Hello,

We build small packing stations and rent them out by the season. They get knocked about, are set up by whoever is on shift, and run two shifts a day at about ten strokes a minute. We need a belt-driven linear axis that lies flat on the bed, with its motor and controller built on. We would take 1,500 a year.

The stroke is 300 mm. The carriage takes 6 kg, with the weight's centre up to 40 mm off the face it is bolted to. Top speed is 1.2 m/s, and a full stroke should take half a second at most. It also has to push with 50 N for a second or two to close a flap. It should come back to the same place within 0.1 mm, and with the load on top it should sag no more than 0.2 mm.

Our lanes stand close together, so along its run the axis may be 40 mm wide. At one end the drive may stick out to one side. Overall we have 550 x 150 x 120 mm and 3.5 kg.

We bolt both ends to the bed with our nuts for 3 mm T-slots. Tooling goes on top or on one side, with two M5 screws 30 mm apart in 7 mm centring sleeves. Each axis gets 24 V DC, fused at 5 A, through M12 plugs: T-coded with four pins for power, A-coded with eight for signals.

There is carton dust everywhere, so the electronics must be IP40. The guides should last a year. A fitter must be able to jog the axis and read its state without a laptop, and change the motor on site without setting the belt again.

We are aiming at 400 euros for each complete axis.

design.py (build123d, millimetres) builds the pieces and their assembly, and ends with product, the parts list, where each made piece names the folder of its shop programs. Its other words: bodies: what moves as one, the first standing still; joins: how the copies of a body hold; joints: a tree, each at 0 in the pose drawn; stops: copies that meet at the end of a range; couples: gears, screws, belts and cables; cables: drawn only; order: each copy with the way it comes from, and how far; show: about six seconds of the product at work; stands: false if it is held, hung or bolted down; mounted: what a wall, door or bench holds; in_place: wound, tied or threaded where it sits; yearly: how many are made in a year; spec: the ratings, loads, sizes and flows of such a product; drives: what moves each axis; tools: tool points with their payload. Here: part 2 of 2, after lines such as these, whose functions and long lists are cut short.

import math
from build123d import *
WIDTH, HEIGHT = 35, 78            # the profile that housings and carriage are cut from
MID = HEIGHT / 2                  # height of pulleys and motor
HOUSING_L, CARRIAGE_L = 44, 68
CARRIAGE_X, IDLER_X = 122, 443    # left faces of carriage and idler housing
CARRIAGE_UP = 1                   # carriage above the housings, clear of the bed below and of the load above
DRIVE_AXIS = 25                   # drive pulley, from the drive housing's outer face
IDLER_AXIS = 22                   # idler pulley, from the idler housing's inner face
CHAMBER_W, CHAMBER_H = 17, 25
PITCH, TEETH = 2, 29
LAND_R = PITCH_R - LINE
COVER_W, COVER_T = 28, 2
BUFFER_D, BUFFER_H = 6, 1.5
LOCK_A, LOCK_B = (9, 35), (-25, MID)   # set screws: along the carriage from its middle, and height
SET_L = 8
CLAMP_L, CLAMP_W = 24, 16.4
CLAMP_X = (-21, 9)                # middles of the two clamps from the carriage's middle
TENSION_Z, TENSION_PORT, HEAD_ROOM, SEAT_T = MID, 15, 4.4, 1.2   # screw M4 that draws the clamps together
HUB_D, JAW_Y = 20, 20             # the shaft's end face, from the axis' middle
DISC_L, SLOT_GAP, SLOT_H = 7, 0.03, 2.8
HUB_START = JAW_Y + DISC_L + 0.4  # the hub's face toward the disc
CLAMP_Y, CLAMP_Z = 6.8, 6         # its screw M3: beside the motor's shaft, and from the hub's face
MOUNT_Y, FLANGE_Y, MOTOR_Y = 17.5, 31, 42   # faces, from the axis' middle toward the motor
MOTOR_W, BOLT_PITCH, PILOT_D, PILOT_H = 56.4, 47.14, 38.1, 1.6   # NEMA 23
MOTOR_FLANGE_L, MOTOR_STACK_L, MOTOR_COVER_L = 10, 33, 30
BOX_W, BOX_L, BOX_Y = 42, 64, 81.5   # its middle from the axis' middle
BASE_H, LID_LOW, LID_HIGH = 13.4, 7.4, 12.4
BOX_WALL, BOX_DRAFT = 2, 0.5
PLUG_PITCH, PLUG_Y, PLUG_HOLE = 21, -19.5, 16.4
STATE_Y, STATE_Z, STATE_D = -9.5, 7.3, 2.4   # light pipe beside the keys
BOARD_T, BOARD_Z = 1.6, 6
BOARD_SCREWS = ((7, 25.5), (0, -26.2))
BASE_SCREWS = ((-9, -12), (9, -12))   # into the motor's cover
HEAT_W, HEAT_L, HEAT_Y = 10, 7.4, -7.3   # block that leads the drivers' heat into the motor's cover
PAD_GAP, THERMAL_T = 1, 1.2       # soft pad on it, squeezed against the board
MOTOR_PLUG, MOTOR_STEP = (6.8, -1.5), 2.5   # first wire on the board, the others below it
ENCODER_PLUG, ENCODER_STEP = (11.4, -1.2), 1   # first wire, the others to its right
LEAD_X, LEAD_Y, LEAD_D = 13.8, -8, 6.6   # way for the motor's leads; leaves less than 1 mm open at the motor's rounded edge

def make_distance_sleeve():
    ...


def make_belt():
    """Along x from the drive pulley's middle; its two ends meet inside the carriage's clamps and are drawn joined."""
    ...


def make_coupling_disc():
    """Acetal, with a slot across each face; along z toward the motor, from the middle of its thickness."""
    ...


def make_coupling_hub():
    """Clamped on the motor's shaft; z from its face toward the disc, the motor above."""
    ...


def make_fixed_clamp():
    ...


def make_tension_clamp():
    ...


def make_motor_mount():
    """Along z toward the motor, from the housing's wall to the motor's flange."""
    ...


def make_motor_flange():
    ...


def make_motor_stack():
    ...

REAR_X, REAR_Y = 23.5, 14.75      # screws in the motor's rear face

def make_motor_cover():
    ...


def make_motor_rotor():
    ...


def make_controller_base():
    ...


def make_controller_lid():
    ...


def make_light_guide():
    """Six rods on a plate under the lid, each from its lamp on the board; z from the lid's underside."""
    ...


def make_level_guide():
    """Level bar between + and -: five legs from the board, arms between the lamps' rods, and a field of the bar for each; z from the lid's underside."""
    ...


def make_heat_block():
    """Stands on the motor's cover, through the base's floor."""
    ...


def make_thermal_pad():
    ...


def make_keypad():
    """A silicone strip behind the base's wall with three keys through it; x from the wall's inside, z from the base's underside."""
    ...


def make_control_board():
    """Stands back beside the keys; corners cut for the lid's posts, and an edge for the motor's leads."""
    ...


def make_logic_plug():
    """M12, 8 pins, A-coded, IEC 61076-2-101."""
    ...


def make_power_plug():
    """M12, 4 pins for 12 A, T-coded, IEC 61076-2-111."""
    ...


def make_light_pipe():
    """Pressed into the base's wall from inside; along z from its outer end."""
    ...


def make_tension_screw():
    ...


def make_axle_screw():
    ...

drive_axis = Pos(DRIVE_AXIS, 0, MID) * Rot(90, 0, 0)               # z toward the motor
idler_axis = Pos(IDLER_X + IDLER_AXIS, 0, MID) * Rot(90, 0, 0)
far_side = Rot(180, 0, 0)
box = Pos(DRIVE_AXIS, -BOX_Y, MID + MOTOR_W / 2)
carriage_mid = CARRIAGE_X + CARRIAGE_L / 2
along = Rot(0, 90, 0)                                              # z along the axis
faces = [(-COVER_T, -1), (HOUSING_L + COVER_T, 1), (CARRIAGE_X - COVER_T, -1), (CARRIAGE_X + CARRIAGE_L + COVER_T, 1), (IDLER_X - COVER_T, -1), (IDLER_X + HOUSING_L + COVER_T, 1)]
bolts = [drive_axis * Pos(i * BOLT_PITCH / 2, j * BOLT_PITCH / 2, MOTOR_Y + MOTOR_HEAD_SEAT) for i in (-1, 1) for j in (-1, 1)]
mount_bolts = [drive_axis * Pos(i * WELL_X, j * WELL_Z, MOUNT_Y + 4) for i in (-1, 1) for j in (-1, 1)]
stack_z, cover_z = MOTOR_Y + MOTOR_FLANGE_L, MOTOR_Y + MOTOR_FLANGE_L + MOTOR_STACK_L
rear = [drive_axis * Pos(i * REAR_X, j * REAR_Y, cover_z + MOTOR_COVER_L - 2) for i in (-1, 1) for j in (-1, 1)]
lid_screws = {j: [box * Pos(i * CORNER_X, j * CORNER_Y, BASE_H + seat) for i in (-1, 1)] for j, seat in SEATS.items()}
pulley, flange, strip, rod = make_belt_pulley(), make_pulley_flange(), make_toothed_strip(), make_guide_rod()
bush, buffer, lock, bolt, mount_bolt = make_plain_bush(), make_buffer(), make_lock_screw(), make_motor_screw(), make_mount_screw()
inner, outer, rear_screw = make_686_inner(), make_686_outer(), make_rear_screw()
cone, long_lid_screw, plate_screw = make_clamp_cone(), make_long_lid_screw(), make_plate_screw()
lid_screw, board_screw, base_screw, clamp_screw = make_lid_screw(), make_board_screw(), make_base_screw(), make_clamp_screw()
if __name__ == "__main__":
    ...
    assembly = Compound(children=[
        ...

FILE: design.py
        idler_axis * Pos(0, 0, -CHAMBER_W / 2) * make_distance_sleeve(),  # Distance sleeve-1
        idler_axis * Pos(0, 0, -WIDTH / 2) * far_side * make_axle_screw(),  # Axle screw-1
        Pos(DRIVE_AXIS, 0, MID) * make_belt(),  # Toothed belt-1
        Pos(carriage_mid + CLAMP_X[1], 0, 0) * make_fixed_clamp(),  # Fixed clamp-1
        Pos(carriage_mid + CLAMP_X[0], 0, 0) * make_tension_clamp(),  # Tension clamp-1
        *[Pos(carriage_mid + x, 0, MID + LAND_R) * strip for x in CLAMP_X],  # Toothed strip
        Pos(carriage_mid + CLAMP_X[0] - CLAMP_L / 2 + HEAD_ROOM, 0, TENSION_Z) * Rot(0, -90, 0) * make_tension_screw(),  # Tension screw-1
        Pos(carriage_mid + LOCK_A[0], SEAT_T - CLAMP_W / 2 - SET_L, LOCK_A[1]) * Rot(90, 0, 0) * clamp_screw,  # Clamp screw-1
        Pos(carriage_mid + LOCK_B[0], -CLAMP_W / 2 - SET_L, LOCK_B[1]) * Rot(90, 0, 0) * clamp_screw,  # Tension lock screw-1
        drive_axis * make_motor_mount(),  # Motor mount-1
        *[place * mount_bolt for place in mount_bolts],  # Mount screw
        drive_axis * Pos(0, 0, JAW_Y + 0.2 + DISC_L / 2) * make_coupling_disc(),  # Coupling disc-1
        drive_axis * Pos(0, 0, HUB_START) * make_coupling_hub(),  # Coupling hub-1
        drive_axis * Pos(CLAMP_Y, -3.4, HUB_START + CLAMP_Z) * Rot(90, 0, 0) * mount_bolt,  # Hub screw-1
        drive_axis * Pos(0, 0, MOTOR_Y) * make_motor_flange(),  # Motor flange-1
        drive_axis * Pos(0, 0, stack_z) * make_motor_stack(),  # Motor stack-1
        drive_axis * Pos(0, 0, cover_z) * make_motor_cover(),  # Motor cover-1
        drive_axis * Pos(0, 0, MOTOR_Y) * make_motor_rotor(),  # Motor rotor-1
        *[place * bolt for place in bolts],  # Motor screw
        *[place * rear_screw for place in rear],  # Rear screw
        box * make_controller_base(),  # Controller base-1
        *[box * Pos(x, y, BOX_WALL) * base_screw for x, y in BASE_SCREWS],  # Base screw
        box * Pos(-BOX_W / 2 - 0.2, STATE_Y, STATE_Z) * along * make_light_pipe(),  # Light pipe-1
        box * Pos(0, HEAT_Y, 0) * make_heat_block(),  # Heat block-1
        box * Pos(0, HEAT_Y, BOARD_Z - PAD_GAP) * make_thermal_pad(),  # Thermal pad-1
        box * Pos(-BOX_W / 2 + BOX_WALL + 0.1, 0, 0) * make_keypad(),  # Keypad-1
        box * Pos(0, 0, BOARD_Z) * make_control_board(),  # Control board-1
        *[box * Pos(x, y, BOARD_Z + BOARD_T) * board_screw for x, y in BOARD_SCREWS],  # Board screw
        box * Pos(-PLUG_PITCH / 2, PLUG_Y, BOARD_Z + BOARD_T) * make_logic_plug(),  # Logic plug-1
        box * Pos(PLUG_PITCH / 2, PLUG_Y, BOARD_Z + BOARD_T) * make_power_plug(),  # Power plug-1
        box * Pos(0, 0, BASE_H) * make_light_guide(),  # Light guide-1
        box * Pos(0, 0, BASE_H) * make_level_guide(),  # Level guide-1
        box * Pos(0, 0, BASE_H) * make_controller_lid(),  # Controller lid-1
        *[place * lid_screw for place in lid_screws[1]],  # Lid screw
        *[place * long_lid_screw for place in lid_screws[-1]],  # Long lid screw
    ])

profile_piece = {"material": "aluminium 6063-T6", "finish": "anodised aluminium"}
black = {"material": "PA6-GF30", "finish": "black plastic"}
MOTOR = "stepper motor NEMA 23 24 V 1 N m 2.7 A with encoder"
LEFT = CARRIAGE_X - HOUSING_L - 2 * (COVER_T + BUFFER_H)
RIGHT = IDLER_X - CARRIAGE_X - CARRIAGE_L - 2 * (COVER_T + BUFFER_H)


def thread(d, pitch, start, end, male=False):
    return {"male": male, "d": d, "pitch": pitch, "from": list(start), "to": list(end)}


def lead(d, colour, x, y, to_x, to_y, up):
    """From the motor up through the box's floor, and over to its plug on the board; places as seen from the box's middle."""
    place = lambda a, b, c: [DRIVE_AXIS + a, b - BOX_Y, MID + MOTOR_W / 2 + c]
    top = BOARD_Z + BOARD_T + up
    return {"d": d, "finish": colour + " plastic", "through": [["frame", place(x, y, -6), [0, 0, 1]], ["frame", place(x, y, BOARD_Z + 3), [0, 0, 1]], ["frame", place(to_x, to_y, top), [0, 0, -1]]]}


def put_buffers(cover):
    """The buffers' stems hold the two covers of one kind."""
    pairs = {"outer": (0, 5), "inner": (1, 4), "carriage": (2, 3)}[cover]
    return [{"put": [f"Buffer-{2 * i + j}"], "path": [[faces[i][1] * 12, 0, 0], [0, 60 if j == 2 else -60, 0]]} for i in pairs for j in (1, 2)]


def lock_rods(first):
    """The upper rod's cone and screw from above, the lower one's from below."""
    return [{"put": [f"{name}-{first + i}"], "from": [0, 0, 1 - 2 * i], "travel": 40} for name in ("Clamp cone", "Lock screw") for i in (0, 1)]


product = {
    "name": "Toothed-belt axis with motor, 300 mm stroke",
    "yearly": 1500,
    "pieces": {
        "Drive housing": {"folder": "drive_housing", **profile_piece},
        "Idler housing": {"folder": "idler_housing", **profile_piece},
        "Carriage": {"folder": "carriage", **profile_piece},
        "Side plate": {"folder": "side_plate", **profile_piece},
        "Plate screw": {"bought": "ISO10642 M3x8"},
        "Guide rod": {"folder": "guide_rod", "material": "hardened shaft steel", "finish": "chrome"},
        "Clamp cone": {"folder": "clamp_cone", "material": "free-cutting steel 11SMnPb30", "finish": "steel"},
        "Lock screw": {"bought": "ISO4762 M3x16"},
        "Plain bush": {"bought": "wrapped plain bush 14 x 16 x 15, steel, bronze and PTFE", "material": "steel", "finish": "steel", "grams": 5},
        "Outer cover": {"folder": "outer_cover", **black},
        "Inner cover": {"folder": "carriage_cover", **black},
        "Carriage cover": {"folder": "carriage_cover", **black},
        "Buffer": {"bought": "push-in rubber buffer 6 x 1.5 for a 3 mm hole", "material": "rubber", "finish": "black rubber", "grams": 0.1},
        "Drive shaft": {"folder": "drive_shaft", "material": "steel C45", "finish": "steel"},
        "Belt pulley": {"folder": "belt_pulley", "material": "aluminium 6061-T6", "finish": "aluminium"},
        "Pulley flange": {"folder": "pulley_flange", "material": "aluminium 6061-T6", "finish": "aluminium"},
        "Shaft bearing inner ring": {"bought": "BEARING 688"},
        "Shaft bearing outer ring": {"bought": "BEARING 688"},
        "Main bearing inner ring": {"bought": "BEARING 6802"},
        "Main bearing outer ring": {"bought": "BEARING 6802"},
        "Idler bearing inner ring": {"bought": "BEARING 686"},
        "Idler bearing outer ring": {"bought": "BEARING 686"},
        "Idler axle": {"folder": "idler_axle", "material": "free-cutting steel 11SMnPb30", "finish": "blackened steel"},
        "Distance sleeve": {"folder": "distance_sleeve", "material": "free-cutting steel 11SMnPb30", "finish": "steel"},
        "Axle screw": {"bought": "ISO10642 M3x16"},
        "Toothed belt": {"bought": "toothed belt, pitch 2 mm, 10 wide, polyurethane with steel cords", "material": "TPU", "finish": "black rubber", "grams": 15},
        "Fixed clamp": {"folder": "fixed_clamp", "material": "aluminium 6063-T6", "finish": "aluminium"},
        "Tension clamp": {"folder": "tension_clamp", "material": "aluminium 6063-T6", "finish": "aluminium"},
        "Toothed strip": {"folder": "toothed_strip", **black},
        "Tension screw": {"bought": "ISO4762 M4x35"},
        "Clamp screw": {"bought": "ISO4026 M5x8"},
        "Tension lock screw": {"bought": "ISO4026 M5x8", "finish": "zinc steel"},
        "Motor mount": {"folder": "motor_mount", "material": "aluminium 6061-T6", "finish": "anodised aluminium"},
        "Mount screw": {"bought": "ISO4762 M3x10"},
        "Coupling disc": {"folder": "coupling_disc", "material": "acetal (POM)", "finish": "white plastic"},
        "Coupling hub": {"folder": "coupling_hub", "material": "steel C45", "finish": "steel"},
        "Hub screw": {"bought": "ISO4762 M3x10"},
        "Motor flange": {"bought": MOTOR, "material": "aluminium", "finish": "aluminium", "grams": 80},
        "Motor stack": {"bought": MOTOR, "material": "steel", "finish": "black plastic", "grams": 480},
        "Motor cover": {"bought": MOTOR, "material": "aluminium", "finish": "aluminium", "grams": 190,
                        "threads": [thread(3, 0.5, (x, MOTOR_W / 2, BOX_Y - cover_z - y), (x, MOTOR_W / 2 - 6, BOX_Y - cover_z - y)) for x, y in BASE_SCREWS]
                        + [thread(3, 0.5, (i * REAR_X, j * REAR_Y, MOTOR_COVER_L - 2), (i * REAR_X, j * REAR_Y, MOTOR_COVER_L - 12)) for i in (-1, 1) for j in (-1, 1)]},
        "Motor rotor": {"bought": MOTOR, "material": "steel", "finish": "steel", "grams": 30},
        "Motor screw": {"bought": "ISO4762 M5x16", "finish": "zinc steel"},
        "Rear screw": {"bought": "ISO7045 M3x8"},
        "Controller base": {"folder": "controller_base", "material": "PC-ABS V0", "finish": "black plastic"},
        "Base screw": {"bought": "ISO7045 M3x6"},
        "Keypad": {"folder": "keypad", "material": "silicone", "finish": "#2f8fd0 rubber"},
        "Control board": {"folder": "control_board", "material": "FR4", "finish": "green plastic"},
        "Board screw": {"bought": "TAPPING 2.2x6.5"},
        "Heat block": {"folder": "heat_block", "material": "aluminium 6063-T6", "finish": "aluminium"},
        "Thermal pad": {"folder": "thermal_pad", "material": "silicone", "finish": "#a0a8b0 rubber"},
        "Light pipe": {"bought": "press-fit light pipe 2.4 with a collar, PC", "material": "PC", "finish": "#505050 plastic", "grams": 0.02},
        "Logic plug": {"bought": "M12x1 board plug, 8 pins, A-coded, IEC 61076-2-101, 24 V 2 A", "material": "brass", "finish": "nickel", "grams": 14},
        "Power plug": {"bought": "M12x1 board plug, 4 pins, T-coded, IEC 61076-2-111, 24 V 12 A", "material": "brass", "finish": "nickel", "grams": 14},
        "Light guide": {"folder": "light_guide", "material": "PC", "finish": "#505050 plastic"},
        "Level guide": {"folder": "level_guide", "material": "PC", "finish": "#505050 plastic"},
        "Controller lid": {"folder": "controller_lid", "material": "PC-ABS V0", "finish": "#c9cacb plastic"},
        "Lid screw": {"bought": "TAPPING 2.2x9.5"},
        "Long lid screw": {"bought": "TAPPING 2.2x16"},
    },
    "bodies": {
        "frame": [],
        "carriage": ["Carriage-1", *[f"Plain bush-{i}" for i in range(1, 5)], "Carriage cover-1", "Carriage cover-2", *[f"Buffer-{i}" for i in range(5, 9)],
                     "Fixed clamp-1", "Tension clamp-1", "Toothed strip-1", "Toothed strip-2", "Tension screw-1", "Clamp screw-1", "Tension lock screw-1",
                     "Side plate-1", "Plate screw-1", "Plate screw-2"],
        "drive": ["Drive shaft-1", "Belt pulley-1", "Pulley flange-1", "Pulley flange-2", "Shaft bearing inner ring-1", "Main bearing inner ring-1",
                  "Coupling disc-1", "Coupling hub-1", "Hub screw-1", "Motor rotor-1"],
        "idler": ["Belt pulley-2", "Pulley flange-3", "Pulley flange-4", "Idler bearing outer ring-1", "Idler bearing outer ring-2"],
    },
    "joins": [
        *[[f"Plain bush-{i}", "Carriage-1", "press"] for i in range(1, 5)],
        ["Belt pulley-1", "Drive shaft-1", "press"],
        *[[f"Pulley flange-{i}", f"Belt pulley-{(i + 1) // 2}", "press"] for i in range(1, 5)],
        ["Shaft bearing inner ring-1", "Drive shaft-1", "press"],
        ["Idler bearing outer ring-1", "Belt pulley-2", "press"],
        ["Idler bearing outer ring-2", "Belt pulley-2", "press"],
        ["Main bearing inner ring-1", "Drive shaft-1", "press"],
        *[[f"Clamp cone-{i}", f"Guide rod-{2 - i % 2}", "clamp"] for i in range(1, 5)],
        ["Coupling hub-1", "Motor rotor-1", "clamp"],
        *[[f"Buffer-{i}", piece, "press"] for i, piece in enumerate(["Drive housing-1"] * 4 + ["Carriage-1"] * 4 + ["Idler housing-1"] * 4, 1)],
        ["Light pipe-1", "Controller base-1", "press"],
        ["Logic plug-1", "Control board-1", "solder"],
        ["Power plug-1", "Control board-1", "solder"],
    ],
    "joints": [
        {"name": "carriage", "type": "slide", "on": "frame", "moves": "carriage", "at": [carriage_mid, 0, MID], "axis": [1, 0, 0], "range": [-LEFT, RIGHT]},
        {"name": "motor", "type": "hinge", "on": "frame", "moves": "drive", "at": [DRIVE_AXIS, 0, MID], "axis": [0, 1, 0]},
        {"name": "idler", "type": "hinge", "on": "frame", "moves": "idler", "at": [IDLER_X + IDLER_AXIS, 0, MID], "axis": [0, 1, 0]},
    ],
    "stops": [{"joint": "carriage", "at": -LEFT, "between": ["Buffer-5", "Buffer-3"]}, {"joint": "carriage", "at": RIGHT, "between": ["Buffer-7", "Buffer-9"]}],
    "couples": [
        {"follows": "motor", "drive": "carriage", "ratio": 360 / (PITCH * TEETH), "between": ["Belt pulley-1", "Toothed strip-1"], "belt": "Toothed belt-1"},
        {"follows": "idler", "drive": "carriage", "ratio": 360 / (PITCH * TEETH), "between": ["Belt pulley-2", "Toothed strip-2"], "belt": "Toothed belt-1"},
    ],
    "drives": [{"joint": "carriage", "by": ["Motor stack-1", "Motor rotor-1"], "rated": 60, "peak": 70, "speed": 1200}],
    "tools": [{"on": "Carriage-1", "at": [carriage_mid, 0, HEIGHT + CARRIAGE_UP], "payload_kg": 6}],
    "cables": [*[lead(1.6, colour, LEAD_X + 1.6 * (i % 2) - 0.8, LEAD_Y - 0.1 - 1.6 * (i // 2), MOTOR_PLUG[0], MOTOR_PLUG[1] - MOTOR_STEP * i, 7) for i, colour in enumerate(("black", "green", "red", "blue"))],
               *[lead(0.7, colour, LEAD_X - 1.4 + 0.7 * i, LEAD_Y + 1.3, ENCODER_PLUG[0] + ENCODER_STEP * i, ENCODER_PLUG[1], 5) for i, colour in enumerate(("red", "white", "yellow", "green", "black"))]],
    "order": [
        {"put": ["Drive housing-1"]},
        {"put": ["Guide rod-1"], "from": [1, 0, 0], "travel": 490},
        {"put": ["Guide rod-2"], "from": [1, 0, 0], "travel": 490},
        *lock_rods(1),
        {"group": "carriage", "steps": [{"put": ["Carriage-1"]}, *[{"put": [f"Plain bush-{i}"], "from": [-1 if i % 2 else 1, 0, 0], "travel": 70} for i in range(1, 5)],
                                        {"put": ["Side plate-1"], "from": [0, 1, 0], "travel": 40}, *[{"put": [f"Plate screw-{i}"], "from": [0, 1, 0], "travel": 40} for i in (1, 2)]]},
        {"put": ["@carriage"], "from": [1, 0, 0], "travel": 400},
        {"put": ["Idler housing-1"], "from": [1, 0, 0], "travel": 60},
        *lock_rods(3),
        {"group": "drive", "steps": [
            {"put": ["Drive shaft-1"]},
            {"put": ["Main bearing inner ring-1", "Main bearing outer ring-1"], "from": [0, 1, 0], "travel": 40},
            {"group": "drive pulley", "steps": [{"put": ["Belt pulley-1"]}, {"put": ["Pulley flange-1"], "from": [0, 1, 0], "travel": 30}, {"put": ["Pulley flange-2"], "from": [0, -1, 0], "travel": 30}]},
            {"put": ["@drive pulley"], "from": [0, 1, 0], "travel": 60},
            {"put": ["Shaft bearing inner ring-1", "Shaft bearing outer ring-1"], "from": [0, 1, 0], "travel": 30}]},
        {"put": ["@drive"], "from": [0, -1, 0], "travel": 80},
        {"group": "idler", "steps": [
            {"put": ["Belt pulley-2"]},
            {"put": ["Idler bearing inner ring-1", "Idler bearing outer ring-1"], "from": [0, 1, 0], "travel": 30},
            {"put": ["Idler bearing inner ring-2", "Idler bearing outer ring-2"], "from": [0, -1, 0], "travel": 30},
            {"put": ["Pulley flange-3"], "from": [0, 1, 0], "travel": 30}, {"put": ["Pulley flange-4"], "from": [0, -1, 0], "travel": 30},
            {"put": ["Distance sleeve-1"], "from": [0, 1, 0], "travel": 30}]},
        {"put": ["@idler"], "from": [1, 0, 0], "travel": 60},
        {"put": ["Idler axle-1"], "from": [0, -1, 0], "travel": 60},
        {"put": ["Axle screw-1"], "from": [0, 1, 0], "travel": 40},
        {"group": "clamps", "steps": [
            {"put": ["Fixed clamp-1"]}, {"put": ["Toothed strip-2"], "from": [0, 1, 0], "travel": 40}, {"put": ["Tension clamp-1"], "from": [-1, 0, 0], "travel": 60},
            {"put": ["Toothed strip-1"], "from": [0, 1, 0], "travel": 40}, {"put": ["Tension screw-1"], "from": [-1, 0, 0], "travel": 60}]},
        {"put": ["@clamps"], "path": [[-68, 0, 0], [0, -60, 0]]},
        {"put": ["Inner cover-1"], "path": [[20, 0, 0], [0, -60, 0]]},
        {"put": ["Inner cover-2"], "path": [[-20, 0, 0], [0, -60, 0]]},
        *put_buffers("inner"),
        # The clamps take the belt's ends while they are still beside the carriage, and are pushed in with them
        {"put": ["Toothed belt-1"], "in_place": "threaded"},
        {"put": ["Clamp screw-1"], "from": [0, -1, 0], "travel": 40},
        # The tension screw is tightened from the carriage's open end before this one locks its clamp.
        {"put": ["Tension lock screw-1"], "from": [0, -1, 0], "travel": 40},
        # Slots toward the motor let these covers slide on and off over the tight belt, which is set behind the left one.
        {"put": ["Carriage cover-1"], "path": [[-20, 0, 0], [0, 60, 0]]},
        {"put": ["Carriage cover-2"], "path": [[20, 0, 0], [0, 60, 0]]},
        *put_buffers("carriage"),
        {"put": ["Outer cover-1"], "from": [-1, 0, 0], "travel": 30},
        {"put": ["Outer cover-2"], "from": [1, 0, 0], "travel": 30},
        *put_buffers("outer"),
        {"put": ["Motor mount-1"], "from": [0, -1, 0], "travel": 60},
        *[{"put": [f"Mount screw-{i}"], "from": [0, -1, 0], "travel": 60} for i in range(1, 5)],
        {"group": "motor", "steps": [
            {"put": ["Motor flange-1", "Motor stack-1", "Motor cover-1", "Motor rotor-1"]},
            {"put": ["Coupling hub-1"], "from": [0, 1, 0], "travel": 40},
            {"put": ["Hub screw-1"], "from": [0, 0, -1], "travel": 40},
            *[{"put": [f"Rear screw-{i}"], "from": [0, -1, 0], "travel": 30} for i in range(1, 5)]]},
        {"put": ["Coupling disc-1"], "from": [0, -1, 0], "travel": 60},
        # The hub's tongue finds the disc's slot, with the belt tight: the shaft runs in bearings of its own.
        {"put": ["@motor"], "from": [0, -1, 0], "travel": 100},
        *[{"put": [f"Motor screw-{i}"], "from": [0, -1, 0], "travel": 100} for i in range(1, 5)],
        {"group": "base", "steps": [{"put": ["Controller base-1"]}, {"put": ["Light pipe-1"], "from": [1, 0, 0], "travel": 8}]},
        {"put": ["@base"], "from": [0, 0, 1], "travel": 60},
        *[{"put": [f"Base screw-{i}"], "from": [0, 0, 1], "travel": 60} for i in (1, 2)],
        {"put": ["Heat block-1"], "from": [0, 0, 1], "travel": 60},
        {"put": ["Thermal pad-1"], "from": [0, 0, 1], "travel": 60},
        {"put": ["Keypad-1"], "path": [[4, 0, 0], [0, 0, 60]]},
        {"group": "board", "steps": [{"put": ["Control board-1"]}, *[{"put": [f"{name} plug-1"], "from": [0, 0, 1], "travel": 50} for name in ("Logic", "Power")]]},
        {"put": ["@board"], "from": [0, 0, 1], "travel": 60},
        *[{"put": [f"Board screw-{i}"], "from": [0, 0, 1], "travel": 60} for i in (1, 2)],
        {"put": ["Light guide-1"], "from": [0, 0, 1], "travel": 60},
        {"put": ["Level guide-1"], "from": [0, 0, 1], "travel": 60},
        {"put": ["Controller lid-1"], "from": [0, 0, 1], "travel": 60},
        *[{"put": [f"{name}-{i}"], "from": [0, 0, 1], "travel": 60} for name in ("Lid screw", "Long lid screw") for i in (1, 2)],
    ],
    "spec": {
        "volts": 24, "watts": 90, "ip": 40, "size": [494, 134, 104], "grams": 3100,
        "mates": [["Carriage-1", "M5"], ["Motor mount-1", "NEMA 23"]],
        "work": [{"drive": "carriage", "by": "motor", "out": "carriage", "travel": 300, "newtons": 50, "rated": 60}],
        "loads": [{"on": "Carriage-1", "newtons": 60, "way": [0, 0, -1], "at": [carriage_mid, 0, HEIGHT + CARRIAGE_UP]}],
    },
    "show": [{"move": {"carriage": 200}, "seconds": 2.5}, {"move": {"carriage": -60}, "seconds": 3}],
    "stands": False,
    "mounted": ["Drive housing-1", "Idler housing-1"],
}
